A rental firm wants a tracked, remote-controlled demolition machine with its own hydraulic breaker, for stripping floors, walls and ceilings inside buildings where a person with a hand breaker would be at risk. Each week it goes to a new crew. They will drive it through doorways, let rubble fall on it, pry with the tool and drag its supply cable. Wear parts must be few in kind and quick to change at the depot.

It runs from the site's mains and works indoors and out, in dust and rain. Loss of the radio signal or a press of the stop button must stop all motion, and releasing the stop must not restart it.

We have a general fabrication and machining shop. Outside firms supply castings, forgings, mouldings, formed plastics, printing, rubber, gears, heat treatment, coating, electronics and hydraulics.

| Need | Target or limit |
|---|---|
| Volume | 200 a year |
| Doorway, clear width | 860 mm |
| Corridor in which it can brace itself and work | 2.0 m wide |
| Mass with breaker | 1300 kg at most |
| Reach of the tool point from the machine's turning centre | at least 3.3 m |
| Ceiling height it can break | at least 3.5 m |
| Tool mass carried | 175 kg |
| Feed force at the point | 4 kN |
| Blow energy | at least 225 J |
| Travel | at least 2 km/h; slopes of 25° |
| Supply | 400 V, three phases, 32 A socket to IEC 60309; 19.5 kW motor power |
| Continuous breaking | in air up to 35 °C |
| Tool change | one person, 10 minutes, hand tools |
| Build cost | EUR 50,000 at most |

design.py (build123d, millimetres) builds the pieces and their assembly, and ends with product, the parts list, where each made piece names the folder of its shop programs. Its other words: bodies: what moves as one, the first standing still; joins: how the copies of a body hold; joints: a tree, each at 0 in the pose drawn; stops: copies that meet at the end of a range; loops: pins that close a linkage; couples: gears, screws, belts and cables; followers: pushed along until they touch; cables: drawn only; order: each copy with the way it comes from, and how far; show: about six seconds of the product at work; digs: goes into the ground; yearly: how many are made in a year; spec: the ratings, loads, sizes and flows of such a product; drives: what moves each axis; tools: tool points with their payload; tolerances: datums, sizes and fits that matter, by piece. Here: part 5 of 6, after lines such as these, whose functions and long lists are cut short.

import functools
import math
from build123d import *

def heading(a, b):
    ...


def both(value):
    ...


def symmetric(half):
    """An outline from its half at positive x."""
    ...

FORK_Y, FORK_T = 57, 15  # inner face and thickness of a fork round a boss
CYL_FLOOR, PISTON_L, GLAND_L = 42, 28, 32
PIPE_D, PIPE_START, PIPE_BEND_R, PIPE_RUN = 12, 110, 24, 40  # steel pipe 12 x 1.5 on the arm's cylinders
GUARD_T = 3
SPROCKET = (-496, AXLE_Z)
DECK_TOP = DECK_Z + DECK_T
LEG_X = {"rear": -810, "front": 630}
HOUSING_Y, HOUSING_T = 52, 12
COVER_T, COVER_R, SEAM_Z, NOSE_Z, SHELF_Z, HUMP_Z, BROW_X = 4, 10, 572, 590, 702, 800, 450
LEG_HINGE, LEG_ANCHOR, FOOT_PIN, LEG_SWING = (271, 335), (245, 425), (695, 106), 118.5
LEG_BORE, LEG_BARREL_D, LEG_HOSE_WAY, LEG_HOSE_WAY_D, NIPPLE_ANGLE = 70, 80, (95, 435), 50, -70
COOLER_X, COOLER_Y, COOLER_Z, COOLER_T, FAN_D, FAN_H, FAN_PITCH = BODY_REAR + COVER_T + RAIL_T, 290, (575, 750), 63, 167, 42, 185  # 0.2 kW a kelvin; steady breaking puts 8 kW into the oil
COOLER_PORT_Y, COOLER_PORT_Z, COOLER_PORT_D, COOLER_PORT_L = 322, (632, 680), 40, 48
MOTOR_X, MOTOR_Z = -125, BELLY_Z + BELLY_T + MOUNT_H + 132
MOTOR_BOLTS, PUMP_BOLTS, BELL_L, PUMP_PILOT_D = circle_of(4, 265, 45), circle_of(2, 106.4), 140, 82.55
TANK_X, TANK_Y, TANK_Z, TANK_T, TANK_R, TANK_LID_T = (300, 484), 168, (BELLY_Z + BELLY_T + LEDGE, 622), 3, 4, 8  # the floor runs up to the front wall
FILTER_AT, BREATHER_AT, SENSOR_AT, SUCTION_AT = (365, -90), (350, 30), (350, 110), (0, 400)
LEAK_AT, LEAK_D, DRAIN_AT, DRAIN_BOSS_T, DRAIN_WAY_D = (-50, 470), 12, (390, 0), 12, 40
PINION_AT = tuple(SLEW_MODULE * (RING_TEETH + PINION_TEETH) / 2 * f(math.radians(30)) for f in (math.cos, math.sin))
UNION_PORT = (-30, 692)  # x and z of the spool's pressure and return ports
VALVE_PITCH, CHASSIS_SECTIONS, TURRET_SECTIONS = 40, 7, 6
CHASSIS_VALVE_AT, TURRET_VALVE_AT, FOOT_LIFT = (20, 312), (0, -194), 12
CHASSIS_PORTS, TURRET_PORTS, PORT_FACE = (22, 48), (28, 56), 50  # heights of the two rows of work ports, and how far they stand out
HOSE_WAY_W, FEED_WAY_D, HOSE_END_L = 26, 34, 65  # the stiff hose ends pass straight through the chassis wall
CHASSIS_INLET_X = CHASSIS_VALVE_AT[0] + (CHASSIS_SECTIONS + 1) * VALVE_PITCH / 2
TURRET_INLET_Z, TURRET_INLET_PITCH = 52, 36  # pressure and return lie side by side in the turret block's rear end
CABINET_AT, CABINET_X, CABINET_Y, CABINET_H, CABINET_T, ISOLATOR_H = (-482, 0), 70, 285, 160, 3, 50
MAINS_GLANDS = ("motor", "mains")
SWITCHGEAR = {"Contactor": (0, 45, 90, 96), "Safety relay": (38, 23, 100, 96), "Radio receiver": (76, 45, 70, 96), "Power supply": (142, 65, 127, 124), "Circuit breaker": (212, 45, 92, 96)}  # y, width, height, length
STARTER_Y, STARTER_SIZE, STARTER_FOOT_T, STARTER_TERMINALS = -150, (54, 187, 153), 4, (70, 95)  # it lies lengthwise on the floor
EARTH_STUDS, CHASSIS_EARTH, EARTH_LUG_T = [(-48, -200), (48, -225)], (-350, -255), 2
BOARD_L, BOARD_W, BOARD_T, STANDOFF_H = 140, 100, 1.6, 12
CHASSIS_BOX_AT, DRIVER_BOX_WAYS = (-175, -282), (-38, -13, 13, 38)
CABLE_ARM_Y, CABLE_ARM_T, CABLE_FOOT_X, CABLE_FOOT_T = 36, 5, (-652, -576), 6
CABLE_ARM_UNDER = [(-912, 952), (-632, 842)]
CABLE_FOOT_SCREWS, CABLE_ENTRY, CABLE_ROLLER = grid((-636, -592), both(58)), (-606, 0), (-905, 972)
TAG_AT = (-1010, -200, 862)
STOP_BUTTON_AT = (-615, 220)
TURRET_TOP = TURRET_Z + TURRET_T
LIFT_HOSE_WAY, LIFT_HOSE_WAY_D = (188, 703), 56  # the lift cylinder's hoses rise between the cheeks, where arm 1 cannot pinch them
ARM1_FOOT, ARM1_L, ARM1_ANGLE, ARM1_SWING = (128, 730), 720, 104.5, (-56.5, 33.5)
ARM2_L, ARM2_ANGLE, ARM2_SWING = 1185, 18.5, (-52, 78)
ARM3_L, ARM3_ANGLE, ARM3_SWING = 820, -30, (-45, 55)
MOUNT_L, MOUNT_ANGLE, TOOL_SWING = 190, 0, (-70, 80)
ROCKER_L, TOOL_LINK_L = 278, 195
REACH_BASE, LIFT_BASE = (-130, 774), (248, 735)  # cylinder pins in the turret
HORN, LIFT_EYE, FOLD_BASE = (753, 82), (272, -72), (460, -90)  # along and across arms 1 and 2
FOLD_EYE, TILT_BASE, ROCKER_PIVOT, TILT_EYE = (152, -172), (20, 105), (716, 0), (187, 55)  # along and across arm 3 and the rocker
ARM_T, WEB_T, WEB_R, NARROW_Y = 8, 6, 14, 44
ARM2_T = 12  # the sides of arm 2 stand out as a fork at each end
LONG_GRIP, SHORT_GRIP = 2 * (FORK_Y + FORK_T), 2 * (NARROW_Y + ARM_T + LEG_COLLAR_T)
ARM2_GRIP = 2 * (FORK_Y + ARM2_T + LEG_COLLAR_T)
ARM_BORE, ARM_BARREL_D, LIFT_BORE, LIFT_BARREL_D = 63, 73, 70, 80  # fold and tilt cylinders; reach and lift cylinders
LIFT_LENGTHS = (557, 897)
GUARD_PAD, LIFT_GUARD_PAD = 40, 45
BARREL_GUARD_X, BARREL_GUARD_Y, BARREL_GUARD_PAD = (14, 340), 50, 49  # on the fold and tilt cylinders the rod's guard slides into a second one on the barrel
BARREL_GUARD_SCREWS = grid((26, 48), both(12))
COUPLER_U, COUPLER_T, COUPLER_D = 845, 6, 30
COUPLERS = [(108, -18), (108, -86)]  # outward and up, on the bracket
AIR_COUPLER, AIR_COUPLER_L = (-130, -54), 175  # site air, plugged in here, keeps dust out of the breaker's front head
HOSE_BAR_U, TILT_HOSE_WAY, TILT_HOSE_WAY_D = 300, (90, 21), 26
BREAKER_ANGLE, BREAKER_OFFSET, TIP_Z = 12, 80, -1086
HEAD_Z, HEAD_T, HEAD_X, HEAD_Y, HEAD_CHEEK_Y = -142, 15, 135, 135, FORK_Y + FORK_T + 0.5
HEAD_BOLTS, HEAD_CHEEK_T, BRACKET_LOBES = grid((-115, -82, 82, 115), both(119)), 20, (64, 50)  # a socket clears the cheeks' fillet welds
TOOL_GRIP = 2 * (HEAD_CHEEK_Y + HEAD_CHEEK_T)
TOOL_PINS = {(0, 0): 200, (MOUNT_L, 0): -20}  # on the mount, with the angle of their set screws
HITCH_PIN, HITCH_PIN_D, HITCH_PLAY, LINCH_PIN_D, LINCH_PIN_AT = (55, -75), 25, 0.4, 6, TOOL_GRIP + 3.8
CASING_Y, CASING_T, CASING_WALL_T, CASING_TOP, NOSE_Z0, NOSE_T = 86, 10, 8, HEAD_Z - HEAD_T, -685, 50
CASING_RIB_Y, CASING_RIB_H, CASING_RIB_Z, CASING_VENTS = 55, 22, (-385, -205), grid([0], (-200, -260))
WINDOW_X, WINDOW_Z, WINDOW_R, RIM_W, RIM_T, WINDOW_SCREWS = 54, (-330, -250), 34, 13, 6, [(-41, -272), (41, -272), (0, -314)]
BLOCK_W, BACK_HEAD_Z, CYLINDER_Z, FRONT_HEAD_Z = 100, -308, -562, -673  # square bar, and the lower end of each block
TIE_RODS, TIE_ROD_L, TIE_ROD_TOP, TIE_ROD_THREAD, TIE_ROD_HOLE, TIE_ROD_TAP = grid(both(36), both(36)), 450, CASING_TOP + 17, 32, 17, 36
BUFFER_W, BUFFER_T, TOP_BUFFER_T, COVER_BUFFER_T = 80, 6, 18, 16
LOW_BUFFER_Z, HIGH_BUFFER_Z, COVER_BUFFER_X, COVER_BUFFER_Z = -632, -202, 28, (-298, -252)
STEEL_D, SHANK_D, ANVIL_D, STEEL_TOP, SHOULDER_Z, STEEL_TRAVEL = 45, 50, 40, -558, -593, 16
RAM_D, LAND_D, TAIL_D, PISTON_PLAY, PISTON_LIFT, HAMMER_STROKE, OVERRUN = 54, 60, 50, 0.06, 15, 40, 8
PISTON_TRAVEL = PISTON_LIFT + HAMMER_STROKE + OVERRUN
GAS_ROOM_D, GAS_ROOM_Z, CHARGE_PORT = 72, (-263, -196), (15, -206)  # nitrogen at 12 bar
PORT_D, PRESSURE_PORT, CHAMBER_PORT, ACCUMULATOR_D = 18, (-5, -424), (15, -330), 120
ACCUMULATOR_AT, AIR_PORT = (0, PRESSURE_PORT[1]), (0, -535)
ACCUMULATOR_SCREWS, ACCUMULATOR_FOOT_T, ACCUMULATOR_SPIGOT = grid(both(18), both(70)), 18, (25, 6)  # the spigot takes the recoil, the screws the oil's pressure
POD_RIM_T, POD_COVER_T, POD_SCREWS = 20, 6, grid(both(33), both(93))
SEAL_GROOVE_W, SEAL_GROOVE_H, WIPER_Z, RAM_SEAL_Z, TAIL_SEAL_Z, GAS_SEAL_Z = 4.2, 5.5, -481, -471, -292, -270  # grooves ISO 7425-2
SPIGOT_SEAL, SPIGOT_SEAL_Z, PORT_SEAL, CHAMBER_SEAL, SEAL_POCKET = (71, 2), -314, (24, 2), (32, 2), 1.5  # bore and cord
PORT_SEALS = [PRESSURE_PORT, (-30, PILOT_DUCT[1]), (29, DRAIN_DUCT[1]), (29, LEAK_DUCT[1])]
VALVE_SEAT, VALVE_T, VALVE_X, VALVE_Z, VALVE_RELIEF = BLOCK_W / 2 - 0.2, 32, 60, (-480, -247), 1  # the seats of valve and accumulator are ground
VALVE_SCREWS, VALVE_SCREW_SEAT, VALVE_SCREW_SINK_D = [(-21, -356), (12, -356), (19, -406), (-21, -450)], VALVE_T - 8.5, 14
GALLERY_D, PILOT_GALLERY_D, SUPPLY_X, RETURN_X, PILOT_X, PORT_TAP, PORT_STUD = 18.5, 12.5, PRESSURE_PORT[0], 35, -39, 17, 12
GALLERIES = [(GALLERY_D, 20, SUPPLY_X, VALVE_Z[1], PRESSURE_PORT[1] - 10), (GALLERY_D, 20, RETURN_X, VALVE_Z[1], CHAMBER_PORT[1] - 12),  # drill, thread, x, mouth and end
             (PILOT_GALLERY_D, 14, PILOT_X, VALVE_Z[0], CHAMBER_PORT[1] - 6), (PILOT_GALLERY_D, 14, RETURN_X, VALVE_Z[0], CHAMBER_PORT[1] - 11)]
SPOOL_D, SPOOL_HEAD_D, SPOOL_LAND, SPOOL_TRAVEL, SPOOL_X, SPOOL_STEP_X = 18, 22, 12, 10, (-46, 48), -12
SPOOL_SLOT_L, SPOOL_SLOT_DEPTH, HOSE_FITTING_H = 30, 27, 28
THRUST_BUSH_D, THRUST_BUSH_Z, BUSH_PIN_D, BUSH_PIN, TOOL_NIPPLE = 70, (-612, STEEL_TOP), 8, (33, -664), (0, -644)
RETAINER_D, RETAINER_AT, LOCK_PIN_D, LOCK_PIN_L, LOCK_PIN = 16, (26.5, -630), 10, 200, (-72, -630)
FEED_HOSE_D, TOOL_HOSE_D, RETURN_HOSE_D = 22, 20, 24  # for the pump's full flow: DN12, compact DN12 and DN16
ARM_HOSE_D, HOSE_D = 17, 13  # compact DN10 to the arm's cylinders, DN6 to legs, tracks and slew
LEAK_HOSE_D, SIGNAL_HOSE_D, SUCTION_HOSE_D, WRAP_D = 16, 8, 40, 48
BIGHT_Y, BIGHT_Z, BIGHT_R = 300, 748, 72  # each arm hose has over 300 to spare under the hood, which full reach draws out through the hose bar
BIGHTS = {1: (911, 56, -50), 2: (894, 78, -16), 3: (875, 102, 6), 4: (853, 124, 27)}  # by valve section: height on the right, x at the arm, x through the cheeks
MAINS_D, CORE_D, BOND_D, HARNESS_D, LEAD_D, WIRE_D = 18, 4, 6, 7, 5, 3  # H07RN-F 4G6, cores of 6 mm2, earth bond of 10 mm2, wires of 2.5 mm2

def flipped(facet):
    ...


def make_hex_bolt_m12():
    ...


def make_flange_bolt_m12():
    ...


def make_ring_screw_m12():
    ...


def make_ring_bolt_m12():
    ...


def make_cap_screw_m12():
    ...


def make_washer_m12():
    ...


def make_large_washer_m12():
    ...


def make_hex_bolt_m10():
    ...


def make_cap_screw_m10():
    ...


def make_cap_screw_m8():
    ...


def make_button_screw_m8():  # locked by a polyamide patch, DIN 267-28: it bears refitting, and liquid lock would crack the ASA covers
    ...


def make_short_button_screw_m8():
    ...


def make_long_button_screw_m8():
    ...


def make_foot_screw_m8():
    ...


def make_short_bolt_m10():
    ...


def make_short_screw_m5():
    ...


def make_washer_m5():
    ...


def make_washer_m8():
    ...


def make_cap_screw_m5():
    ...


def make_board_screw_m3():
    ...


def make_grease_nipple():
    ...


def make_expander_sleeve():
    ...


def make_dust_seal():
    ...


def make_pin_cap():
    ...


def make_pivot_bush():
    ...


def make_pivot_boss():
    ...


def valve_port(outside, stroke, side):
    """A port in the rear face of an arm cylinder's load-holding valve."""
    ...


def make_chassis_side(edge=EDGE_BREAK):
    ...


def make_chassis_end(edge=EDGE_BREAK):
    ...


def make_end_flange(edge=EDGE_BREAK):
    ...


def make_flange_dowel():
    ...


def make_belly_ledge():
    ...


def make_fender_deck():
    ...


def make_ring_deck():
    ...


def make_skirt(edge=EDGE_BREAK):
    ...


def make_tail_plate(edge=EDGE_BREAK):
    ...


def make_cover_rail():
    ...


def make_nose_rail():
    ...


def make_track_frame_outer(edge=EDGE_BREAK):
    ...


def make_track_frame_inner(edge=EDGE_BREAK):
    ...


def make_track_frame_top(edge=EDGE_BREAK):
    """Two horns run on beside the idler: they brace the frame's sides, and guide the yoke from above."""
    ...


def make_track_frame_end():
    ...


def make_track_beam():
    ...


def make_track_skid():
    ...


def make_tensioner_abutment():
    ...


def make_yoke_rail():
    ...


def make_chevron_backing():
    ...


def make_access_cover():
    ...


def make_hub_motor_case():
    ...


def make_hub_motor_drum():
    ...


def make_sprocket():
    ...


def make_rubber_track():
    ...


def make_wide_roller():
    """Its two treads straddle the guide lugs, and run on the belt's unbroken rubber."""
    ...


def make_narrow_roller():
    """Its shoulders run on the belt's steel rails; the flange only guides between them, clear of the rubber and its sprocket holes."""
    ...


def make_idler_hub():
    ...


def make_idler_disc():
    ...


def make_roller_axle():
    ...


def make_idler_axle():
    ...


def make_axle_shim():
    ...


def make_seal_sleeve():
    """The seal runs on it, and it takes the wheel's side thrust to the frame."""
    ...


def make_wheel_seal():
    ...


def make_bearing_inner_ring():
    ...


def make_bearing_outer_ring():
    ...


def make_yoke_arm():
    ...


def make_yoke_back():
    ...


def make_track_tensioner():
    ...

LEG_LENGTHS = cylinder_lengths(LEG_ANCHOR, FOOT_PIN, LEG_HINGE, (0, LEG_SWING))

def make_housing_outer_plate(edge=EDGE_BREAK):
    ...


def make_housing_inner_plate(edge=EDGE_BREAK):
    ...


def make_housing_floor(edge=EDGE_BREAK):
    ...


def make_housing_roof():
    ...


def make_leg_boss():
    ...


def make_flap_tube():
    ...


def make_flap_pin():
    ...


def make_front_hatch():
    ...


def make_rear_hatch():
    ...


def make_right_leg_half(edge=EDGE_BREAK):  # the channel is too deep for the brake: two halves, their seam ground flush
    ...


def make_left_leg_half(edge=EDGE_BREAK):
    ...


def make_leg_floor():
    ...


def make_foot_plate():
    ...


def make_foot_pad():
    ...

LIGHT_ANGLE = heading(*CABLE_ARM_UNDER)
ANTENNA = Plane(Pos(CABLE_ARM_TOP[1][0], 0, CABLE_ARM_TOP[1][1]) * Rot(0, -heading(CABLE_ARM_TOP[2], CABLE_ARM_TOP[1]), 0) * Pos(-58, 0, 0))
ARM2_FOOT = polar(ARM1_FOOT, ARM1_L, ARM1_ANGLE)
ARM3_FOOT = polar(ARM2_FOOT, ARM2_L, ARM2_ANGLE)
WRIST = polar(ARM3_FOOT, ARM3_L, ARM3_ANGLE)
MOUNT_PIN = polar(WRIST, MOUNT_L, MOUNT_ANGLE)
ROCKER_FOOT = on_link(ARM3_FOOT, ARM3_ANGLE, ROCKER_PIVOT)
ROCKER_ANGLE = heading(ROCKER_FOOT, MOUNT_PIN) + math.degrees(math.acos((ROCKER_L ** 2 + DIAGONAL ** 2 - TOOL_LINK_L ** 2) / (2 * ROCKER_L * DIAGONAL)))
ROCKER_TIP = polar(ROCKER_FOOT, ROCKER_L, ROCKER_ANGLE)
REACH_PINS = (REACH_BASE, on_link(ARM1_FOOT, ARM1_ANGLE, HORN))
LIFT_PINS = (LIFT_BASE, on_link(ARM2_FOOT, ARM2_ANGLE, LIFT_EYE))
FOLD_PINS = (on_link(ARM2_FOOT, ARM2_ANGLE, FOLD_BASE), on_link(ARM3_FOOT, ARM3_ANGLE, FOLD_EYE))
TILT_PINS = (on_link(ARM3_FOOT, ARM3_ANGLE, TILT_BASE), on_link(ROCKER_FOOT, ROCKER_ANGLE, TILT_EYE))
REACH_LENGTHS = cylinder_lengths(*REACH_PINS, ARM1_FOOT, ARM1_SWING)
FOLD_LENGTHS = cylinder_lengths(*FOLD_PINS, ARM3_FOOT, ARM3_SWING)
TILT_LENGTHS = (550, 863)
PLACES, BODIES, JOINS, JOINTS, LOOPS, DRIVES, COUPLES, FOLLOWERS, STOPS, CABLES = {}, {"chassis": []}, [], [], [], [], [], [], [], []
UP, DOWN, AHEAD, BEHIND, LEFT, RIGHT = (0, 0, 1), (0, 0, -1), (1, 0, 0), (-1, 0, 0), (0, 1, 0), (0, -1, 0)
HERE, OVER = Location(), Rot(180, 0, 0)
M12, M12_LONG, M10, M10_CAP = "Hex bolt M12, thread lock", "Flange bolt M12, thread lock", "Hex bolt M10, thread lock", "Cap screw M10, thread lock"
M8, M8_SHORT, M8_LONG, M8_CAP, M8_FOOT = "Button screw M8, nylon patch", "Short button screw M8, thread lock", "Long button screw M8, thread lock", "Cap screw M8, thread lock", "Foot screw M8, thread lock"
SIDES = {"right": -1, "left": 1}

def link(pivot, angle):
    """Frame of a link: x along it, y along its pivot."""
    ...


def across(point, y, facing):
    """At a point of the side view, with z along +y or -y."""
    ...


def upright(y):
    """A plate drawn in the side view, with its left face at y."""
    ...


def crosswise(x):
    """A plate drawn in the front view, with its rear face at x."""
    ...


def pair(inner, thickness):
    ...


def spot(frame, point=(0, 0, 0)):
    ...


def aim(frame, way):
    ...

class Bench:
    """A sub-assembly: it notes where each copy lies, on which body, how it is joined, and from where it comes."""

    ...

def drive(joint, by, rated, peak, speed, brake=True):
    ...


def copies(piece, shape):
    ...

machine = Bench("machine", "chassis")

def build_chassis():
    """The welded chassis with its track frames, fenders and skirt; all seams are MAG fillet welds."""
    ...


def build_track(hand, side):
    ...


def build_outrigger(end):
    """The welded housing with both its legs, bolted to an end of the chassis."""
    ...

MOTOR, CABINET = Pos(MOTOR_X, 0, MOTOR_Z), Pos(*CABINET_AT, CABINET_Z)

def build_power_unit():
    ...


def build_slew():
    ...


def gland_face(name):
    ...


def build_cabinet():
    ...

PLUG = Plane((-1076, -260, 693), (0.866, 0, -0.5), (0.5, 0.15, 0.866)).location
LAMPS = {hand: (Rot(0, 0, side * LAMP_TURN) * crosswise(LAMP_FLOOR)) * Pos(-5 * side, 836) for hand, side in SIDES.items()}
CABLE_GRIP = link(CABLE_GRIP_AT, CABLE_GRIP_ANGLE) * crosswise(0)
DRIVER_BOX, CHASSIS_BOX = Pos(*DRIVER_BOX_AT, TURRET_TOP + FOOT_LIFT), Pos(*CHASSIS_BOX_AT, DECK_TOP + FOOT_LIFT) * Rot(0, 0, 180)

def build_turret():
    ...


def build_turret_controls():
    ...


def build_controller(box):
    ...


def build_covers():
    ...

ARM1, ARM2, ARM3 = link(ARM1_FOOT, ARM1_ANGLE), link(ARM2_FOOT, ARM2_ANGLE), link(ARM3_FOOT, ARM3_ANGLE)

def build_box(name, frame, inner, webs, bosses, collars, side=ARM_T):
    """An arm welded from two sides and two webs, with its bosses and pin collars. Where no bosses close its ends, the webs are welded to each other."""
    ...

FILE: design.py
def build_arm():
    arm1 = build_box("arm 1", ARM1, NARROW_Y, ("front", "back"), [(0, 0), (ARM1_L, 0)], [HORN])
    arm2 = build_box("arm 2", ARM2, FORK_Y, ("top", "bottom"), [], [(0, 0), LIFT_EYE, FOLD_BASE, (ARM2_L, 0)], ARM2_T)
    arm3 = build_box("arm 3", ARM3, NARROW_Y, ("top", "bottom"), [(0, 0), ROCKER_PIVOT, (ARM3_L, 0)], [FOLD_EYE, TILT_BASE])
    brackets = []
    for k, s in enumerate((-1, 1)):
        arm1.put("Hose bar", Plane((HOSE_BAR_U, s * (NARROW_Y + ARM_T), -3), (0, 0, s), AHEAD).location, (0, s, 0), weld=arm1.sides[k])
        brackets.append(arm2.put("Coupler bracket", Pos(COUPLER_U, 0, 0) * Rot(0, 0, 90 * s) * upright(0), (0, s, 0), weld=arm2.sides[k]))
    arm2.put("Coupler roof", Pos(0, 0, 42), weld=brackets)
    for bracket, y in zip(brackets, both(TILT_HOSE_WAY[0])):
        arm2.put("Hose grommet", crosswise(COUPLER_U) * Pos(y, TILT_HOSE_WAY[1]), travel=200, snap=bracket)
    for piece, point in zip(("Quick coupler", "Spare coupler"), COUPLERS):
        arm2.screws(piece, crosswise(COUPLER_U + COUPLER_T / 2), symmetric([point]), 500)
        arm2.screws("Bulkhead nut, thread lock", crosswise(COUPLER_U - COUPLER_T / 2) * OVER, flipped(symmetric([point])), 120)
    arm2.put("Air coupler", crosswise(COUPLER_U + COUPLER_T / 2) * Pos(*AIR_COUPLER))
    strut = Bench("tool link", "tool link", link(ROCKER_TIP, heading(ROCKER_TIP, MOUNT_PIN)))
    plate = strut.put("Tool link plate", pair(36, 12)[0])
    strut.bosses = [(strut.put("Pivot boss", across(point, 0, 1), weld=plate), point) for point in ((0, 0), (TOOL_LINK_L, 0))]
    strut.put("Tool link plate", pair(36, 12)[1], LEFT, weld=[copy for copy, _ in strut.bosses])
    for weldment in (arm1, arm3, strut):
        for copy, point in weldment.bosses:
            weldment.bushes(copy, point)
    mount = Bench("tool mount", "tool", link(WRIST, MOUNT_ANGLE))
    cheek = mount.put("Tool mount cheek", pair(FORK_Y, FORK_T)[0])
    bridge = mount.put("Tool mount bridge", Pos(MOUNT_L / 2, 0, -22), LEFT, weld=cheek)
    mount.put("Tool mount cheek", pair(FORK_Y, FORK_T)[1], LEFT, weld=bridge)

    machine.hinge("arm 1", "turret", "arm 1", ARM1_FOOT, range=ARM1_SWING)
    machine.hinge("arm 2", "arm 1", "arm 2", ARM2_FOOT, range=ARM2_SWING)  # the lift cylinder stands on the turret: its stroke opens the low end with arm 1 back, the high end with arm 1 forward; one range for all
    machine.hinge("arm 3", "arm 2", "arm 3", ARM3_FOOT, range=ARM3_SWING)
    machine.hinge("tool tilt", "arm 3", "tool", WRIST, range=TOOL_SWING)
    machine.hinge("rocker", "arm 3", "rocker", ROCKER_FOOT)
    machine.hinge("tool link", "rocker", "tool link", ROCKER_TIP)
    machine.loop("tool link", "tool", MOUNT_PIN)
    reach = machine.cylinder("reach", "Reach cylinder", *REACH_PINS, REACH_LENGTHS, ("turret", "arm 1"), HERE, ("Reach guard", LIFT_GUARD_PAD, "Wide guard shoe"))
    lift = machine.cylinder("lift", "Lift cylinder", *LIFT_PINS, LIFT_LENGTHS, ("turret", "arm 2"), OVER, ("Lift guard", LIFT_GUARD_PAD, "Wide guard shoe"))
    fold = machine.cylinder("fold", "Fold cylinder", *FOLD_PINS, FOLD_LENGTHS, ("arm 2", "arm 3"), OVER, ("Rod guard", GUARD_PAD, "Narrow guard shoe"))
    tilt = machine.cylinder("tilt", "Tilt cylinder", *TILT_PINS, TILT_LENGTHS, ("arm 3", "rocker"), HERE, ("Rod guard", GUARD_PAD, "Narrow guard shoe"))
    for unit in (fold, tilt):
        unit.put("Barrel guard")
        unit.screws(M8_SHORT, Pos(0, 0, BARREL_GUARD_PAD + GUARD_T), BARREL_GUARD_SCREWS)
    # Torques are 180 bar x the area that lifts x the lever: rated where the load is greatest, peak at the longest lever. The load-holding valves are the brakes.
    drive("arm 1", reach.parts, 9100, 12200, 25)
    drive("arm 2", lift.parts, 10200, 19000, 25)
    drive("arm 3", fold.parts, 7000, 12500, 35)
    drive("tool tilt", tilt.parts, 2000, 4900, 50)

    turret, first, second, third, rocker = (machine.on(body) for body in ("turret", "arm 1", "arm 2", "arm 3", "rocker"))
    for unit, point in ((arm1, ARM1_FOOT), (lift, LIFT_BASE)):
        machine.mount(unit)
        turret.pin("Long pin", point, LONG_GRIP)
    machine.mount(reach, (-1, 0, 1))
    turret.pin("Long pin", REACH_BASE, LONG_GRIP)
    first.pin("Short pin", REACH_PINS[1], SHORT_GRIP)
    machine.mount(arm2)
    second.pin("Arm 2 pin", ARM2_FOOT, ARM2_GRIP)
    second.pin("Arm 2 pin", LIFT_PINS[1], ARM2_GRIP)
    machine.mount(arm3, AHEAD)
    second.pin("Arm 2 pin", ARM3_FOOT, ARM2_GRIP)
    machine.mount(fold, DOWN, 250)
    second.pin("Arm 2 pin", FOLD_PINS[0], ARM2_GRIP)
    third.pin("Short pin", FOLD_PINS[1], SHORT_GRIP)
    machine.mount(tilt)
    third.pin("Short pin", TILT_PINS[0], SHORT_GRIP)
    for place, way in zip(pair(FORK_Y, FORK_T), (RIGHT, LEFT)):
        rocker.put("Rocker", link(ROCKER_FOOT, ROCKER_ANGLE) * place, way)
    rocker.pin("Long pin", ROCKER_FOOT, LONG_GRIP)
    rocker.pin("Long pin", TILT_PINS[1], LONG_GRIP)
    machine.mount(strut, AHEAD)
    rocker.pin("Long pin", ROCKER_TIP, LONG_GRIP)
    machine.mount(mount, DOWN)
    tool = machine.on("tool", mount.frame)
    for point, angle in TOOL_PINS.items():
        tool.put("Tool pin", link(point, angle) * across((0, 0), 0, 1), travel=TOOL_GRIP + 10)
        tool.put("Grease nipple", across(point, TOOL_GRIP / 2, 1), travel=20)
        tool.set_screws(point, angle, FORK_Y + FORK_T / 2)


BREAKER = link(WRIST, BREAKER_ANGLE) * Pos(BREAKER_OFFSET, 0, 0)


def build_mechanism():
    cell = Bench("percussion mechanism", "tool", BREAKER)
    front = cell.put("Front head")
    cell.put("Tool bush", way=DOWN, press=front)
    cell.put("Bush pin", across(BUSH_PIN, BLOCK_W / 2, -1), press=front)
    cell.thrust = cell.put("Thrust bush")
    body = Bench("breaker cylinder", "tool", BREAKER)
    cell.barrel = body.put("Breaker cylinder")
    body.put("Piston seal", Pos(0, 0, RAM_SEAL_Z), DOWN, press=cell.barrel)
    body.put("Piston wiper", Pos(0, 0, WIPER_Z), DOWN, press=cell.barrel)
    cell.mount(body)
    cell.piston = cell.on("piston", BREAKER).put("Breaker piston")
    head = Bench("gas head", "tool", BREAKER)
    cell.back = head.put("Back head")
    for piece, z in (("Gas seal", GAS_SEAL_Z), ("Tail seal", TAIL_SEAL_Z)):
        head.put(piece, Pos(0, 0, z), DOWN, press=cell.back)
    head.put("Spigot seal", Pos(0, 0, SPIGOT_SEAL_Z), DOWN)
    head.put("Charging plug", across(CHARGE_PORT, -BLOCK_W / 2, -1))
    cell.mount(head)
    cell.screws("Tie rod", Pos(0, 0, TIE_ROD_TOP), TIE_RODS, 500)
    cell.screws("Tie rod nut, thread lock", Pos(0, 0, CASING_TOP), TIE_RODS)
    seat, bore = upright(-VALVE_SEAT), Pos(0, CHAMBER_PORT[1], VALVE_T / 2) * crosswise(0)
    valve = Bench("reversing valve", "tool", BREAKER * seat)
    housing = valve.put("Breaker valve")
    spool = valve.on("control spool", valve.frame).put("Control spool", bore, BEHIND, 120)
    plug = valve.put("Spool plug", bore * Pos(0, 0, -VALVE_X) * OVER)
    for _, _, x, mouth, end in GALLERIES:
        valve.put("Hose fitting" if mouth > end else "Gallery plug", across((x, VALVE_T / 2), mouth, 1 if mouth > end else -1))
    valve.screws("Port seal", Pos(0, 0, SEAL_POCKET / 2) * OVER, flipped(PORT_SEALS))
    valve.put("Chamber seal", Pos(*CHAMBER_PORT, SEAL_POCKET / 2), DOWN)
    cell.mount(valve, RIGHT)
    cell.screws(M8_CAP, seat * Pos(0, 0, VALVE_SCREW_SEAT), VALVE_SCREWS)
    cell.put("Air elbow", seat * Pos(*AIR_PORT) * Rot(0, 0, -60))
    JOINTS.append({"name": "control spool", "type": "slide", "on": "tool", "moves": "control spool", "at": spot(valve.frame * bore), "axis": aim(BREAKER, AHEAD),
                   "range": [0, SPOOL_TRAVEL], "holds_by": "load"})  # the oil's pressure holds it against either stop
    STOPS.extend({"joint": "control spool", "at": end, "between": [spool, other]} for end, other in ((0, plug), (SPOOL_TRAVEL, housing)))
    return cell


def build_breaker():
    cell, casing, skin = build_mechanism(), Bench("breaker", "tool", BREAKER), upright(-CASING_Y - CASING_T)
    face = lambda turn, z, out=0: Rot(0, 0, turn) * Pos(0, 0, z) * crosswise(BLOCK_W / 2 + out)
    plates, packers = [], []
    for piece, place, packer, turn, heights in (("Casing window side", pair(CASING_Y, CASING_T)[0], "Side packer", -90, [LOW_BUFFER_Z]),
                                                ("Casing front wall", HERE, "End packer", 0, [HIGH_BUFFER_Z]),
                                                ("Casing rear wall", Rot(0, 0, 180), "End packer", 180, [HIGH_BUFFER_Z]),
                                                ("Casing plain side", pair(CASING_Y, CASING_T)[1], "Side packer", 90, [LOW_BUFFER_Z, HIGH_BUFFER_Z])):
        panel = Bench(piece.lower(), "tool", BREAKER)
        plates.append(panel.put(piece, place, weld=plates[1:] if len(plates) == 3 else plates[:1]))
        packers += [(panel.put(packer, face(turn, z, BUFFER_T), aim(face(turn, z), DOWN), weld=plates[-1]), face(turn, z)) for z in heights]
        casing.mount(panel, LEFT)
    casing.put("Casing flange", Pos(0, 0, CASING_TOP), weld=plates)
    casing.put("Casing nose", Pos(0, 0, NOSE_Z0 - NOSE_T), DOWN, weld=plates)
    casing.put("Window rim", skin, weld=plates[0])
    pod_seat, accumulator_seat = (across(ACCUMULATOR_AT, y, 1) for y in (CASING_Y + CASING_T, VALVE_SEAT))
    casing.put("Pod rim", pod_seat, weld=plates[3])
    for place in pair(CASING_RIB_Y, CASING_T):
        casing.put("Casing rib", Rot(0, 0, 180) * place, BEHIND, weld=plates[2])
    casing.put("Bottom buffer", Pos(0, 0, NOSE_Z0), travel=600)
    for x, wall in ((BLOCK_W / 2, plates[1]), (-BLOCK_W / 2 - BUFFER_T, plates[2])):
        casing.put("End buffer", crosswise(x), UP, 600, glue=wall)
    for packer, place in packers:
        casing.put("Side buffer", place, UP, 600, glue=packer)
    casing.mount(cell, UP, 700)
    store = Bench("accumulator", "tool", BREAKER * accumulator_seat)
    store.put("Accumulator")
    store.put("Chamber seal", Pos(0, 0, SEAL_POCKET / 2), DOWN)
    casing.mount(store, LEFT)
    casing.screws(M8_FOOT, accumulator_seat * Pos(0, 0, ACCUMULATOR_FOOT_T), ACCUMULATOR_SCREWS)
    casing.put("Pod cover", pod_seat * Pos(0, 0, POD_RIM_T))
    casing.screws(M8_LONG, pod_seat * Pos(0, 0, POD_RIM_T + POD_COVER_T), POD_SCREWS)
    casing.put("Grease nipple", crosswise(BLOCK_W / 2) * Pos(*TOOL_NIPPLE), travel=40)
    lid = Bench("window cover", "tool", BREAKER * skin)
    lid.put("Cover buffer", Pos(0, 0, -COVER_BUFFER_T), DOWN, glue=lid.put("Window cover"))
    casing.mount(lid, RIGHT)
    casing.screws(M8, skin * Pos(0, 0, RIM_T), WINDOW_SCREWS)
    casing.put("Top buffer", Pos(0, 0, CASING_TOP), glue="Back head-1")
    bracket = Bench("head bracket", "tool", BREAKER)
    plate = bracket.put("Head bracket plate", Pos(0, 0, HEAD_Z))
    for place in pair(HEAD_CHEEK_Y, HEAD_CHEEK_T):
        bracket.put("Head bracket cheek", place, UP, weld=plate)
    casing.mount(bracket)
    casing.screws(M12_LONG, Pos(0, 0, HEAD_Z + HEAD_T), HEAD_BOLTS)
    steel = casing.on("moil point", BREAKER).put("Moil point", way=DOWN, travel=260)
    retainer = casing.put("Tool retainer", crosswise(0) * Pos(*RETAINER_AT), BEHIND)
    casing.put("Lock pin", across(LOCK_PIN, LOCK_PIN_L / 2, -1), press=[plates[0], plates[3]])
    swing = 26
    unhooked = link((0, 0), MOUNT_ANGLE + swing)
    machine.mount(casing, turn={"at": spot(link(MOUNT_PIN, 0)), "axis": RIGHT, "angle": swing}, path=[spot(unhooked, move) for move in ((56, 0, 0), (16, 0, -14), (0, 0, -250))])
    hitch = machine.on("hitch pin", link(WRIST, MOUNT_ANGLE) * across(HITCH_PIN, -TOOL_GRIP / 2, -1))
    hitch.put("Linch pin", Pos(0, 0, -LINCH_PIN_AT) * OVER, AHEAD, 60, snap=hitch.put("Hitch pin", travel=220))
    hitch.hinge("hitch pin", "tool", "hitch pin", (0, 0, -TOOL_GRIP / 2), UP)  # it is free to turn in its holes, captive between its head and the linch pin
    slide = {"type": "slide", "on": "tool", "at": spot(BREAKER, (0, 0, STEEL_TOP)), "axis": aim(BREAKER, UP)}
    JOINTS.append({"name": "hammer", "moves": "piston", "range": [0, PISTON_TRAVEL], **slide})
    JOINTS.append({"name": "moil point", "moves": "moil point", "range": [0, STEEL_TRAVEL], "after": {"hammer": PISTON_LIFT}, "holds_by": "load", **slide})
    STOPS.extend({"joint": "moil point", "at": end, "between": [steel, other]} for end, other in ((0, retainer), (STEEL_TRAVEL, cell.thrust)))
    STOPS.extend({"joint": "hammer", "at": end, "between": [cell.piston, other]} for end, other in ((0, cell.barrel), (PISTON_TRAVEL, cell.back)))
    # Up: 537 mm2 lift the piston against hot nitrogen and 15 bar of return with 130 bar, under the section's 160.
    # Down: 120 bar on 327 mm2 and the nitrogen, less the ports' losses: 260 J at 10 m/s, for which the accumulator gives the oil; 52 l/min give 1300 blows a minute
    drive("hammer", [cell.barrel, cell.piston], 6500, 9500, 10000, brake=False)


build_chassis()
for hand, side in SIDES.items():
    build_track(hand, side)
for end in LEG_X:
    build_outrigger(end)
build_slew()
build_power_unit()
build_cabinet()
build_controller(machine.on("chassis", CHASSIS_BOX))
build_turret()
build_turret_controls()
build_arm()
build_breaker()
build_covers()


def line(diameter, *stations, finish="black rubber"):
    """A hose or cable through stations (body, point, direction); without a direction it runs on smoothly."""
    points, through = [Vector(*s[1]) for s in stations], []
    for k, (body, point, way) in enumerate(stations):
        way = Vector(*way) if way else sum(((b - a) / (b - a).length ** 2 for a, b in zip(points[max(k - 1, 0):k + 1], points[max(k, 1):k + 2])), Vector())
        through.append([body, [round(v, 1) for v in point], [round(v, 3) + 0.0 for v in way.normalized()]])
    CABLES.append({"d": diameter, "finish": finish, "through": through})


def stations(body, frame=HERE):
    return lambda x, y, z, way=None: (body, spot(frame, (x, y, z)), way and aim(frame, way))


def barrel_port(name, pins, lengths, outside, roll, k):
    """Where a hose meets the valve block on a barrel; k is -1 or 1."""
    at = stations(name + " barrel", link(pins[0], heading(*pins)) * roll)
    return at(*valve_port(outside, lengths[1] - lengths[0], k), AHEAD)


ON_CHASSIS, ON_TURRET, IN_CABINET = stations("chassis"), stations("turret"), stations("chassis", CABINET)


def lay_chassis_hoses():
    c, port_y, rows = ON_CHASSIS, CHASSIS_VALVE_AT[1] - PORT_FACE, [DECK_TOP + z for z in CHASSIS_PORTS]
    into_block = lambda x, row: [c(x, port_y + 14 - run, rows[row], LEFT) for run in (HOSE_END_L, 0)]
    line(SUCTION_HOSE_D, c(TANK_X[0] - 25, *SUCTION_AT), c(MOTOR_X + BELL_L + 185, *SUCTION_AT))
    line(FEED_HOSE_D, c(160, 44, 462, LEFT), c(167, 125, 494), *into_block(CHASSIS_INLET_X, 0))
    line(LEAK_HOSE_D, c(160, -44, 462, (0.7, -1, 0)), c(220, -64, 467), c(TANK_X[0] - 25, *LEAK_AT, AHEAD))
    # Load sensing: from the turret through the union to the chassis valve block, and on to the pump's regulator
    line(SIGNAL_HOSE_D, c(30, 46, 566, (0.6, 0.8, 0)), c(145, 135, 567), *into_block(173, 1))
    line(SIGNAL_HOSE_D, c(155, 25, MOTOR_Z + 80, LEFT), c(168, 125, 528), *into_block(187, 1))
    line(FEED_HOSE_D, c(130, -44, 380, RIGHT), c(118, -126, 446, (-0.2, -0.2, 1)), c(42, -36, 560, (-0.7, 0.7, 0.1)))
    # Both returns, from the chassis valve block and from the turret, enter the cooler's left header; the right one leads to the filter
    header_x, (low, high) = COOLER_X + COOLER_T + COOLER_PORT_L, COOLER_PORT_Z
    line(RETURN_HOSE_D, c(-160, 326, 550, BEHIND), c(-400, 332, 635), c(header_x, COOLER_PORT_Y, high, BEHIND))
    line(RETURN_HOSE_D, c(10, -54, 560, (0.3, -1, 0)), c(60, -201, 535, RIGHT), c(10, -295, 580), c(-120, -305, 592, BEHIND), c(-400, -325, 565), c(-510, -325, 540, BEHIND), c(-595, -240, 530, LEFT),
         c(-595, 240, 530, LEFT), c(-595, COOLER_PORT_Y, low - COOLER_PORT_D / 2, UP))
    line(RETURN_HOSE_D, c(header_x, -COOLER_PORT_Y, high, AHEAD), c(-200, -338, 625, AHEAD), c(200, -338, 625, AHEAD), c(375, -260, 645), c(383, -116, 658, (-0.4, 1, 0)))
    for row in (0, 1):
        z, fan = 534 + 16 * row, 2 * row - 1
        x_of = lambda section: CHASSIS_VALVE_AT[0] + (section - 3) * VALVE_PITCH
        out = lambda section: [c(x_of(section), port_y - run, rows[row], RIGHT) for run in (0, HOSE_END_L)]
        to_leg = {("rear", 1): [*out(0), c(-165, 142, z, BEHIND), c(-400, 142, z - 8), c(-575, 135, z - 72)],
                  ("rear", -1): [*out(2), c(-72, 40, z + 2, RIGHT), c(-72, -70, z + 2, RIGHT), c(-145, -142, z, BEHIND), c(-400, -142, z - 8), c(-575, -135, z - 72)],
                  ("front", -1): [*out(4), c(100, -40, z), c(270, -183, z - 40, (1, 0, -0.3)), c(470, -183, z - 98, AHEAD)],
                  ("front", 1): [*out(6), c(138, 150, z - 60), c(225, 188, z - 130, AHEAD), c(470, 183, z - 104, AHEAD)]}
        for (end, side), way in to_leg.items():
            name, inward = f"{end} {'left' if side > 0 else 'right'} leg", side if end == "front" else -side
            frame, level = Pos(LEG_X[end], 0, 0) * Rot(0, 0, 90 * side), LEG_HOSE_WAY[1] + 7 * fan
            housing, barrel, lane = stations("chassis", frame), stations(name + " barrel", frame * link(FOOT_PIN, heading(FOOT_PIN, LEG_ANCHOR)) * OVER), 30 * fan
            end_x, under = CYL_FLOOR + PISTON_L + GLAND_L + LEG_LENGTHS[1] - LEG_LENGTHS[0], -LEG_BARREL_D / 2 - 7
            line(HOSE_D, *way, housing(LEG_HOSE_WAY[0], inward * (HOUSING_Y + 6), level, (0.3, -inward, 0)), housing(175, lane / 2, 400 + 7 * fan), housing(258, lane, 378, (1, 0, -0.1)),
                 housing(335, lane, 345), barrel(end_x, -lane / 3, under, BEHIND), barrel(end_x - 45, -lane / 3, under, BEHIND))
        for side, way in ((1, [*out(1), c(-150, 122, z + 4, BEHIND), c(-380, 125, z)]), (-1, [*out(3), c(70, 0, z - 6), c(30, -82, z - 20), c(-130, -162, z, BEHIND), c(-380, -160, z)])):
            x = SPROCKET[0] - 18 * fan
            line(HOSE_D, *way, c(x, side * 140, 425, DOWN), c(x, side * 133, 372), c(x, side * 175, 322, (0, side, 0)))
        line(HOSE_D, *out(5), c(100, 145 - 8 * fan, z - 60), c(PINION_AT[0] - 46, PINION_AT[1], 400 - 14 * fan, AHEAD))

def lay_arm_hoses():
    t, first, second, third, tool = ON_TURRET, stations("arm 1", ARM1), stations("arm 2", ARM2), stations("arm 3", ARM3), stations("tool", BREAKER)
    x_of = lambda section: (section - (TURRET_SECTIONS - 1) / 2) * VALVE_PITCH
    port = lambda section, row: t(x_of(section), TURRET_VALVE_AT[1] + PORT_FACE, TURRET_TOP + FOOT_LIFT + TURRET_PORTS[row], LEFT)

    def rise(section, side):
        """From a port through a loose bight under the hood to the foot of arm 1. The right hoses have swept ends; the left ones cross through the turret's cheeks."""
        x, (level, back, crossing) = x_of(section), BIGHTS[section]
        if side < 0:
            return [port(section, 1), t(x, -83, 794, UP), t((x + back) / 2 - BIGHT_R, -150, level, (back - x - 2 * BIGHT_R, -150, (level - BIGHTS[4][0]) / 3)), t(back - 2 * BIGHT_R, BIGHT_R - BIGHT_Y, level, RIGHT), t(back - BIGHT_R, -BIGHT_Y, level, AHEAD),
                    t(back, BIGHT_R - BIGHT_Y, level, LEFT), t(back, -158, level, LEFT)]
        return [port(section, 0), t(crossing, -64, 716, LEFT), t(crossing, 50, 730, (0, 1, 0.2)), t(crossing, BIGHT_Y - BIGHT_R, BIGHT_Z, LEFT), t(crossing + 20, BIGHT_Y, BIGHT_Z + BIGHT_R, (0.3, 0, 1)),
                t(crossing + 50, BIGHT_Y - BIGHT_R, BIGHT_Z + 2 * BIGHT_R, (0.3, -1, 0.1)), t(back, 140, 905, (0.2, -1, 0.3))]

    line(SIGNAL_HOSE_D, t(0, -35, 684, RIGHT), t(0, -78, 684, RIGHT), t(70, -122, 672, AHEAD), t(148, TURRET_VALVE_AT[1] + 36, 694, RIGHT))
    # Pressure and return run back from the union between the cheeks, and round the right one into the valve block's rear end
    rear, middle, level = -(TURRET_SECTIONS + 2) * VALVE_PITCH / 2, TURRET_VALVE_AT[1] / 2, TURRET_TOP + FOOT_LIFT + TURRET_INLET_Z
    for diameter, y in zip((FEED_HOSE_D, RETURN_HOSE_D), both(TURRET_INLET_PITCH / 2)):
        line(diameter, *(t(UNION_PORT[0] - run, y, UNION_PORT[1], BEHIND) for run in (0, HOSE_END_L)), t(rear - HOSE_END_L, y, level, BEHIND), t(rear - HOSE_END_L + middle - y, middle, level + 4, RIGHT),
             *(t(rear - run, TURRET_VALVE_AT[1] - y, level, AHEAD) for run in (HOSE_END_L, 0)))
    for side in (-1, 1):
        # Breaker and spare function: up arm 1 in a wrap, to the couplers on arm 2
        for k, (section, (y, v)) in enumerate(zip((3, 4), COUPLERS)):
            off = 10 - 20 * k
            line(TOOL_HOSE_D, *rise(section, side), first(HOSE_BAR_U + 10, side * 80, -26 + off), first(520, side * 116, -12 + off, AHEAD),
                 second(290, side * 116, 5 + off, AHEAD), second(500, side * 112, -32 + off), second(COUPLER_U - 92, side * y, v, AHEAD))
        line(WRAP_D, first(400, side * 100, -19), first(520, side * 116, -12, AHEAD), second(290, side * 116, 5, AHEAD), second(500, side * 112, -32))
        # Fold and tilt cylinders
        beside = lambda v: [first(HOSE_BAR_U + 10, side * 70, v), first(520, side * 84, v - 16, AHEAD), second(290, side * 84, v - 12, AHEAD)]
        fold = stations("fold barrel", link(FOLD_PINS[0], heading(*FOLD_PINS)))
        line(ARM_HOSE_D, *rise(2, side), *beside(10), second(480, side * 84, -38), second(610, side * 84, -62), fold(265, side * 54, 44, (1, -0.4 * side, 0)), barrel_port("fold", FOLD_PINS, FOLD_LENGTHS, ARM_BARREL_D, OVER, -side))
        tilt = stations("tilt barrel", link(TILT_PINS[0], heading(*TILT_PINS)))
        x, y, z = valve_port(ARM_BARREL_D, TILT_LENGTHS[1] - TILT_LENGTHS[0], side)
        line(ARM_HOSE_D, *rise(1, side), *beside(29), second(COUPLER_U, side * TILT_HOSE_WAY[0], TILT_HOSE_WAY[1], AHEAD), second(1030, side * 90, 30, (1, 0, 0.1)), second(ARM2_L, side * 90, 40),
             third(170, side * 76, 52), tilt(x, y + 2 * side * PIPE_BEND_R, z, AHEAD))
    # Reach cylinder: over the right cheek. Lift cylinder: through it, and up the corners between the barrel and arm 1
    reach, lift = (stations(name + " barrel", link(pins[0], heading(*pins))) for name, pins in (("reach", REACH_PINS), ("lift", LIFT_PINS)))
    in_cheek = lambda x, z, way: t(LIFT_HOSE_WAY[0] + x, -FORK_Y - FORK_T / 2, LIFT_HOSE_WAY[1] + z, way)
    to_reach = ([t(-81, -83, 763, (0.2, 0, 1)), reach(145, -76, -46, (1, 0.8, -0.1)), reach(240, 4, -59, (1, 0.6, 0.1))], [t(-102, -86, 786, (0, 0.1, 1)), reach(220, -38, -36, (1, 0.1, -0.2))])
    _, y, z = valve_port(LIFT_BARREL_D, 0, 1)
    to_lift = ([t(142, -91, 691, (1, 0.2, -0.3)), in_cheek(4, -12, (0.7, 1, 0.1)), lift(33, y, -z, AHEAD)], [t(135, -94, 713, (1, 0.25, -0.55)), in_cheek(-4, 7, (0.7, 1, 0.45)), lift(92, -y, -z, AHEAD)])
    for row, k in ((0, 1), (1, -1)):
        line(ARM_HOSE_D, port(0, row), *to_reach[row], barrel_port("reach", REACH_PINS, REACH_LENGTHS, LIFT_BARREL_D, HERE, k))
        line(ARM_HOSE_D, port(5, row), *to_lift[row], barrel_port("lift", LIFT_PINS, LIFT_LENGTHS, LIFT_BARREL_D, OVER, -k))
    # From the couplers into the breaker's head; the return hose crosses under arm 3
    (y, v), port_z = COUPLERS[0], VALVE_Z[1] + HOSE_FITTING_H
    for side, x, way in ((-1, SUPPLY_X, [third(170, -112, 22), third(560, -122, 64, (1, 0, -0.03))]), (1, RETURN_X, [third(170, 112, 10), third(430, 100, -85), third(640, 0, -112), tool(-95, -124, -30)])):
        line(TOOL_HOSE_D, second(COUPLER_U + 218, side * y, v, AHEAD), *way, tool(8 + x / 2, -122, -120, DOWN), tool(x, -VALVE_SEAT - VALVE_T / 2, port_z, (0, 0.3, -1)))
    line(SIGNAL_HOSE_D, second(COUPLER_U + COUPLER_T / 2 + AIR_COUPLER_L, *AIR_COUPLER, AHEAD), third(54, -128, -25), third(287, -128, 20), third(560, -130, 52, AHEAD), tool(16, -138, -110, DOWN),
         tool(38, -100, -185), tool(50, -76, -215), tool(67, -66, -255), tool(68, -62, -400, DOWN), tool(65, -60, -470, DOWN), tool(AIR_PORT[0] + 14, -VALVE_SEAT - 8, AIR_PORT[1] + 8, (-0.87, 0, -0.5)))
    line(WRAP_D, third(560, -122, 64, (1, 0, -0.03)), tool(16, -124, -110, DOWN))


def terminal(device, x, pole, way):
    y, _, height, _ = SWITCHGEAR[device]
    return IN_CABINET(x, y + pole, CABINET_T + 0.65 * height, way)


def starter_terminal(end, x, way):
    return IN_CABINET(x, STARTER_Y + end * STARTER_TERMINALS[0], CABINET_T + STARTER_TERMINALS[1], way)


def jumper(diameter, a, b, x, pole, level, colour):
    """A wire that arches from one device on the rail to another."""
    start, end = SWITCHGEAR[a][0], SWITCHGEAR[b][0]
    line(diameter, terminal(a, x, pole, UP), IN_CABINET(x, (start + end) / 2 + pole, level, LEFT if start < end else RIGHT), terminal(b, x, pole, DOWN), finish=colour + " plastic")


def lay_cables():
    c, box, plug, grip = ON_CHASSIS, IN_CABINET, stations("mains plug", PLUG), stations("chassis", CABLE_GRIP)
    gland = lambda name, way=UP: [stations("chassis", CABINET * gland_face(name))(0, 0, z, way) for z in (-10, 32 if name in MAINS_GLANDS else 22)][::way[2]]
    inlet, outlet = gland("mains", DOWN)[1], gland("motor")[0]  # where the sheaths end
    line(MAINS_D, plug(0, 0, -168, DOWN), c(-1250, -390, 400), c(-1426, -510, 222), c(-1783, -481, 30), c(-2100, -430, 10, (-1, 0.15, 0)))
    line(MAINS_D, plug(0, 0, 130, UP), stations("cable tag")(*TAG_AT), c(-1015, -110, 948), c(-975, -25, 986), c(CABLE_ROLLER[0], 0, CABLE_ROLLER[1] + 20), grip(0, 0, 35, DOWN), grip(0, 0, -8, DOWN),
         c(CABLE_ENTRY[0], 5, HUMP_Z + 3, (0.5, 0.2, -0.85)), c(-535, 70, 742), c(-405, 195, 736, (1, 1, -0.1)), c(-318, 250, 668, DOWN), *gland("mains", DOWN))

    # In the cabinet
    for pole, colour in zip((-14, 0, 14), ("brown", "black", "grey")):
        line(CORE_D, inlet, box(34 + pole / 3, 258, 82, UP), terminal("Circuit breaker", 38, pole, DOWN), finish=colour + " plastic")
        jumper(CORE_D, "Circuit breaker", "Contactor", -38 + pole / 3, pole, 145, colour)
        line(CORE_D, terminal("Contactor", 38, pole, UP), box(24 + pole / 2, -45, 128 + pole / 3), starter_terminal(1, pole, DOWN), finish=colour + " plastic")
        line(CORE_D, starter_terminal(-1, pole, UP), outlet, finish=colour + " plastic")
    stud, bond = (box(x, y + 15, CABINET_T + 14, way) for (x, y), way in zip(EARTH_STUDS, (DOWN, UP)))
    line(CORE_D, inlet, box(-20, 258, 70), box(-57, 200, 96, RIGHT), box(-57, -100, 85, RIGHT), stud, finish="green plastic")
    line(CORE_D, gland("motor", DOWN)[1], box(0, -250, 90, BEHIND), box(-45, -230, 55), stud, finish="green plastic")
    line(BOND_D, bond, box(40, -195, 48), *gland("earth"), c(-358, -215, 590), c(CHASSIS_EARTH[0], CHASSIS_EARTH[1] + 15, DECK_TOP + 14, DOWN), finish="green plastic")
    for pole, colour in ((-4, "red"), (4, "blue")):
        jumper(CORE_D, "Circuit breaker", "Power supply", -46, 5 * pole, 118, "black")
        for device, x in (("Safety relay", 40), ("Radio receiver", 32)):
            jumper(WIRE_D, "Power supply", device, x + pole / 2, pole, 112, colour)
        jumper(WIRE_D, "Safety relay", "Contactor", -46, pole, 86, colour)
        jumper(WIRE_D, "Radio receiver", "Safety relay", -31, pole, 90, "white")
        line(WIRE_D, terminal("Safety relay", 46, pole, UP), box(40, -25, 146 + pole / 2, RIGHT), starter_terminal(1, 22 + pole / 2, DOWN), finish=colour + " plastic")
    for a, b, x, pole, level in (("Safety relay", "Radio receiver", -38, 9, 92), ("Radio receiver", "Contactor", -44, 19, 118), ("Contactor", "Safety relay", -33, -8, 88)):  # the reset loop
        jumper(WIRE_D, a, b, x, pole, level, "orange")
    line(WIRE_D, terminal("Radio receiver", 46, -12, UP), box(48, -10, 132, RIGHT), starter_terminal(1, -22, DOWN), finish="orange plastic")  # run

    # Out of the cabinet
    line(MAINS_D, *gland("motor"), c(-310, -185, 625), c(-305, -55, 565, LEFT))
    line(LEAD_D, starter_terminal(-1, 23, UP), box(40, -200, 120), *gland("thermistor"), c(-345, -130, 610), c(-340, -55, 572, LEFT))
    line(HARNESS_D, terminal("Power supply", 50, -24, UP), box(44, 98, 120), *gland("turret"), c(-290, 85, 600), c(-190, 85, 560), c(-110, 74, 564), c(-39, 39, 564))
    line(HARNESS_D, terminal("Safety relay", -44, 8, UP), box(-56, 130, 152, LEFT), box(-40, 220, 135), *gland("stop"), c(-600, 270, 738, (-0.5, -0.4, 1)), c(STOP_BUTTON_AT[0], STOP_BUTTON_AT[1] + 11, HUMP_Z - 34, RIGHT))
    line(HARNESS_D, terminal("Power supply", 33, -24, UP), box(40, 85, 140), box(-10, -45, 140), *gland("fans"), c(COOLER_X + COOLER_T, -FAN_PITCH / 2, 660, (-1, 0, -1)))  # to the fans' common socket
    entry = lambda y: c(CABLE_ENTRY[0], y, HUMP_Z + 3, (-0.2, 0, 1))
    line(LEAD_D, terminal("Radio receiver", -38, -16, UP), box(-38, 72, 112), *gland("antenna"), c(-594, 75, 735), c(-600, 10, 760), entry(-10), stations("chassis", ANTENNA.location)(0, 0, -10, UP))

    # At the controllers' boxes
    def lead_out(at, socket, end, way):
        """From a socket on the board out through a grommet."""
        return [at(*socket, STANDOFF_H + BOARD_T + 10, UP), *(at(end * x, DRIVER_BOX_WAYS[way], 35, (end, 0, 0)) for x in (85, 95))]

    supply_socket, can_socket, case = (61, 26.5), (62, -3), stations("chassis", CHASSIS_BOX)
    line(HARNESS_D, *lead_out(case, supply_socket, 1, 3), c(-325, -275, 570), c(-352, -170, 655), *gland("controller", DOWN), box(45, -95, 142), box(57, 60, 150, LEFT), terminal("Power supply", 56, 10, DOWN))
    line(LEAD_D, *lead_out(case, can_socket, 1, 2), c(-305, -255, 560), c(-350, -125, 650), *gland("CAN", DOWN), box(52, -50, 100), box(54, 40, 85, LEFT), terminal("Radio receiver", 44, 14, DOWN))
    line(HARNESS_D, *lead_out(case, can_socket, 1, 1), c(-290, -215, 560), c(-235, -90, 564), c(-110, -70, 564), c(-42, -36, 564))
    over_coils = lambda k: [c(x, CHASSIS_VALVE_AT[1] + 39.5 * k, 618, (-k, 0, 0)) for x in (140, -100)[::k]]
    line(HARNESS_D, *lead_out(case, (20, -41), 1, 0), c(-285, -200, 590), c(-262, 0, 615, LEFT), c(-225, 215, 622), *over_coils(-1))
    line(HARNESS_D, *lead_out(case, (-20, 41), -1, 3), c(120, -315, 545), c(270, -180, 610), c(284, 0, 612, LEFT), c(284, 180, 612, LEFT), c(245, 320, 622), *over_coils(1))
    lid_z = TANK_Z[1] + TANK_LID_T
    for way, end in ((2, [c(330, -160, 680), c(FILTER_AT[0], FILTER_AT[1] - 35, lid_z + 48)]), (1, [c(312, -130, 636), c(312, 50, 636), c(SENSOR_AT[0] - 9, SENSOR_AT[1] - 9, lid_z + 20)])):
        line(LEAD_D, *lead_out(case, (-62, DRIVER_BOX_WAYS[way] / 2), -1, way), c(150, CHASSIS_BOX_AT[1] - DRIVER_BOX_WAYS[way], 512, AHEAD), c(290, -215 - 6 * way, 620), *end)
    light = stations("chassis", link(CABLE_ARM_UNDER[0], LIGHT_ANGLE))
    line(LEAD_D, *lead_out(case, (-24, -41), -1, 0), c(-58, -240, 562, UP), c(-110, -238, 580, BEHIND), c(-290, -260, 625), c(-400, -262, 732), c(-540, -90, 745), entry(-16), light(270, -CABLE_ARM_Y, 14, (-1, -0.4, 0.3)))
    line(LEAD_D, light(280, -CABLE_ARM_Y, 14, LEFT), light(280, CABLE_ARM_Y, 14, LEFT))

    # On the turret, from the slip ring
    t, case = ON_TURRET, stations("turret", DRIVER_BOX)
    for diameter, dz, socket, way in ((HARNESS_D, -2.5, supply_socket, 3), (LEAD_D, 4, can_socket, 2)):
        line(diameter, *lead_out(case, socket, 1, way), t(105, 150, 705 + dz), t(40, 98, 690 + dz, BEHIND), t(-35, 72, 695 + dz, RIGHT), t(-12, 33, 700 + dz))
    line(HARNESS_D, *lead_out(case, (-20, -41), -1, 0), t(-158, 116, 709, RIGHT), t(-125, 96, 706, AHEAD), t(-66, 66, 710, RIGHT), t(-66, -74, 702, (0, -1, -0.2)),
         t(-104, -106, 688, (-1, -0.4, 0)), t(-150, -135, 745), t(-150, -186, 792), t(-100, TURRET_VALVE_AT[1], 796, AHEAD), t(100, TURRET_VALVE_AT[1], 796, AHEAD))
    for hand, side in SIDES.items():
        lamp = stations("turret", LAMPS[hand])
        start = [*lead_out(case, (24, -41), 1, 0), t(185, 166, 795)] if side > 0 else [t(100, TURRET_VALVE_AT[1], 796, AHEAD)]
        line(LEAD_D, *start, lamp(0, 0, -20, UP), lamp(0, 0, 0, UP))


lay_chassis_hoses()
lay_arm_hoses()
lay_cables()


if __name__ == "__main__":
    assembly = Compound(children=[
        *copies("Hex bolt M12, thread lock", make_hex_bolt_m12()),  # Hex bolt M12, thread lock
        *copies("Flange bolt M12, thread lock", make_flange_bolt_m12()),  # Flange bolt M12, thread lock
        *copies("Ring screw M12, thread lock", make_ring_screw_m12()),  # Ring screw M12, thread lock
        *copies("Ring bolt M12, thread lock", make_ring_bolt_m12()),  # Ring bolt M12, thread lock
        *copies("Cap screw M12, thread lock", make_cap_screw_m12()),  # Cap screw M12, thread lock
        *copies("Washer M12", make_washer_m12()),  # Washer M12
        *copies("Large washer M12", make_large_washer_m12()),  # Large washer M12
        *copies("Hex bolt M10, thread lock", make_hex_bolt_m10()),  # Hex bolt M10, thread lock
        *copies("Cap screw M10, thread lock", make_cap_screw_m10()),  # Cap screw M10, thread lock
        *copies("Cap screw M8, thread lock", make_cap_screw_m8()),  # Cap screw M8, thread lock
        *copies("Button screw M8, nylon patch", make_button_screw_m8()),  # Button screw M8, nylon patch
        *copies("Short button screw M8, thread lock", make_short_button_screw_m8()),  # Short button screw M8, thread lock
        *copies("Long button screw M8, thread lock", make_long_button_screw_m8()),  # Long button screw M8, thread lock
        *copies("Foot screw M8, thread lock", make_foot_screw_m8()),  # Foot screw M8, thread lock
        *copies("Short bolt M10, thread lock", make_short_bolt_m10()),  # Short bolt M10, thread lock
        *copies("Short screw M5, thread lock", make_short_screw_m5()),  # Short screw M5, thread lock
        *copies("Washer M5", make_washer_m5()),  # Washer M5
        *copies("Washer M8", make_washer_m8()),  # Washer M8
        *copies("Cap screw M5, thread lock", make_cap_screw_m5()),  # Cap screw M5, thread lock
        *copies("Board screw M3, thread lock", make_board_screw_m3()),  # Board screw M3, thread lock
        *copies("Grease nipple", make_grease_nipple()),  # Grease nipple
        *copies("Pin cap", make_pin_cap()),  # Pin cap
        *copies("Expander sleeve", make_expander_sleeve()),  # Expander sleeve
        *copies("Dust seal", make_dust_seal()),  # Dust seal
        *copies("Pivot bush", make_pivot_bush()),  # Pivot bush
        *copies("Pivot boss", make_pivot_boss()),  # Pivot boss
        *copies("Chassis side", make_chassis_side()),  # Chassis side
        *copies("Chassis end", make_chassis_end()),  # Chassis end
        *copies("End flange", make_end_flange()),  # End flange
        *copies("Flange dowel", make_flange_dowel()),  # Flange dowel
        *copies("Belly ledge", make_belly_ledge()),  # Belly ledge
        *copies("Fender deck", make_fender_deck()),  # Fender deck
        *copies("Ring deck", make_ring_deck()),  # Ring deck
        *copies("Skirt", make_skirt()),  # Skirt
        *copies("Tail plate", make_tail_plate()),  # Tail plate
        *copies("Cover rail", make_cover_rail()),  # Cover rail
        *copies("Nose rail", make_nose_rail()),  # Nose rail
        *copies("Track frame outer", make_track_frame_outer()),  # Track frame outer
        *copies("Track frame inner", make_track_frame_inner()),  # Track frame inner
        *copies("Track frame top", make_track_frame_top()),  # Track frame top
        *copies("Track frame end", make_track_frame_end()),  # Track frame end
        *copies("Track beam", make_track_beam()),  # Track beam
        *copies("Track skid", make_track_skid()),  # Track skid
        *copies("Tensioner abutment", make_tensioner_abutment()),  # Tensioner abutment
        *copies("Yoke rail", make_yoke_rail()),  # Yoke rail
        *copies("Chevron backing", make_chevron_backing()),  # Chevron backing
        *copies("Access cover", make_access_cover()),  # Access cover
        *copies("Hub motor case", make_hub_motor_case()),  # Hub motor case
        *copies("Hub motor drum", make_hub_motor_drum()),  # Hub motor drum
        *copies("Sprocket", make_sprocket()),  # Sprocket
        *copies("Rubber track", make_rubber_track()),  # Rubber track
        *copies("Wide roller", make_wide_roller()),  # Wide roller
        *copies("Narrow roller", make_narrow_roller()),  # Narrow roller
        *copies("Idler hub", make_idler_hub()),  # Idler hub
        *copies("Idler disc", make_idler_disc()),  # Idler disc
        *copies("Roller axle", make_roller_axle()),  # Roller axle
        *copies("Idler axle", make_idler_axle()),  # Idler axle
        *copies("Axle shim", make_axle_shim()),  # Axle shim
        *copies("Seal sleeve", make_seal_sleeve()),  # Seal sleeve
        *copies("Wheel seal", make_wheel_seal()),  # Wheel seal
        *copies("Bearing inner ring", make_bearing_inner_ring()),  # Bearing inner ring
        *copies("Bearing outer ring", make_bearing_outer_ring()),  # Bearing outer ring
        *copies("Yoke arm", make_yoke_arm()),  # Yoke arm
        *copies("Yoke back", make_yoke_back()),  # Yoke back
        *copies("Track tensioner", make_track_tensioner()),  # Track tensioner
        *copies("Housing outer plate", make_housing_outer_plate()),  # Housing outer plate
        *copies("Housing inner plate", make_housing_inner_plate()),  # Housing inner plate
        *copies("Housing floor", make_housing_floor()),  # Housing floor
        *copies("Housing roof", make_housing_roof()),  # Housing roof
        *copies("Leg boss", make_leg_boss()),  # Leg boss
        *copies("Flap tube", make_flap_tube()),  # Flap tube
        *copies("Flap pin", make_flap_pin()),  # Flap pin
        *copies("Front hatch", make_front_hatch()),  # Front hatch
        *copies("Rear hatch", make_rear_hatch()),  # Rear hatch
        *copies("Right leg half", make_right_leg_half()),  # Right leg half
        *copies("Left leg half", make_left_leg_half()),  # Left leg half
        *copies("Leg floor", make_leg_floor()),  # Leg floor
        *copies("Foot plate", make_foot_plate()),  # Foot plate
        *copies("Foot pad", make_foot_pad()),  # Foot pad
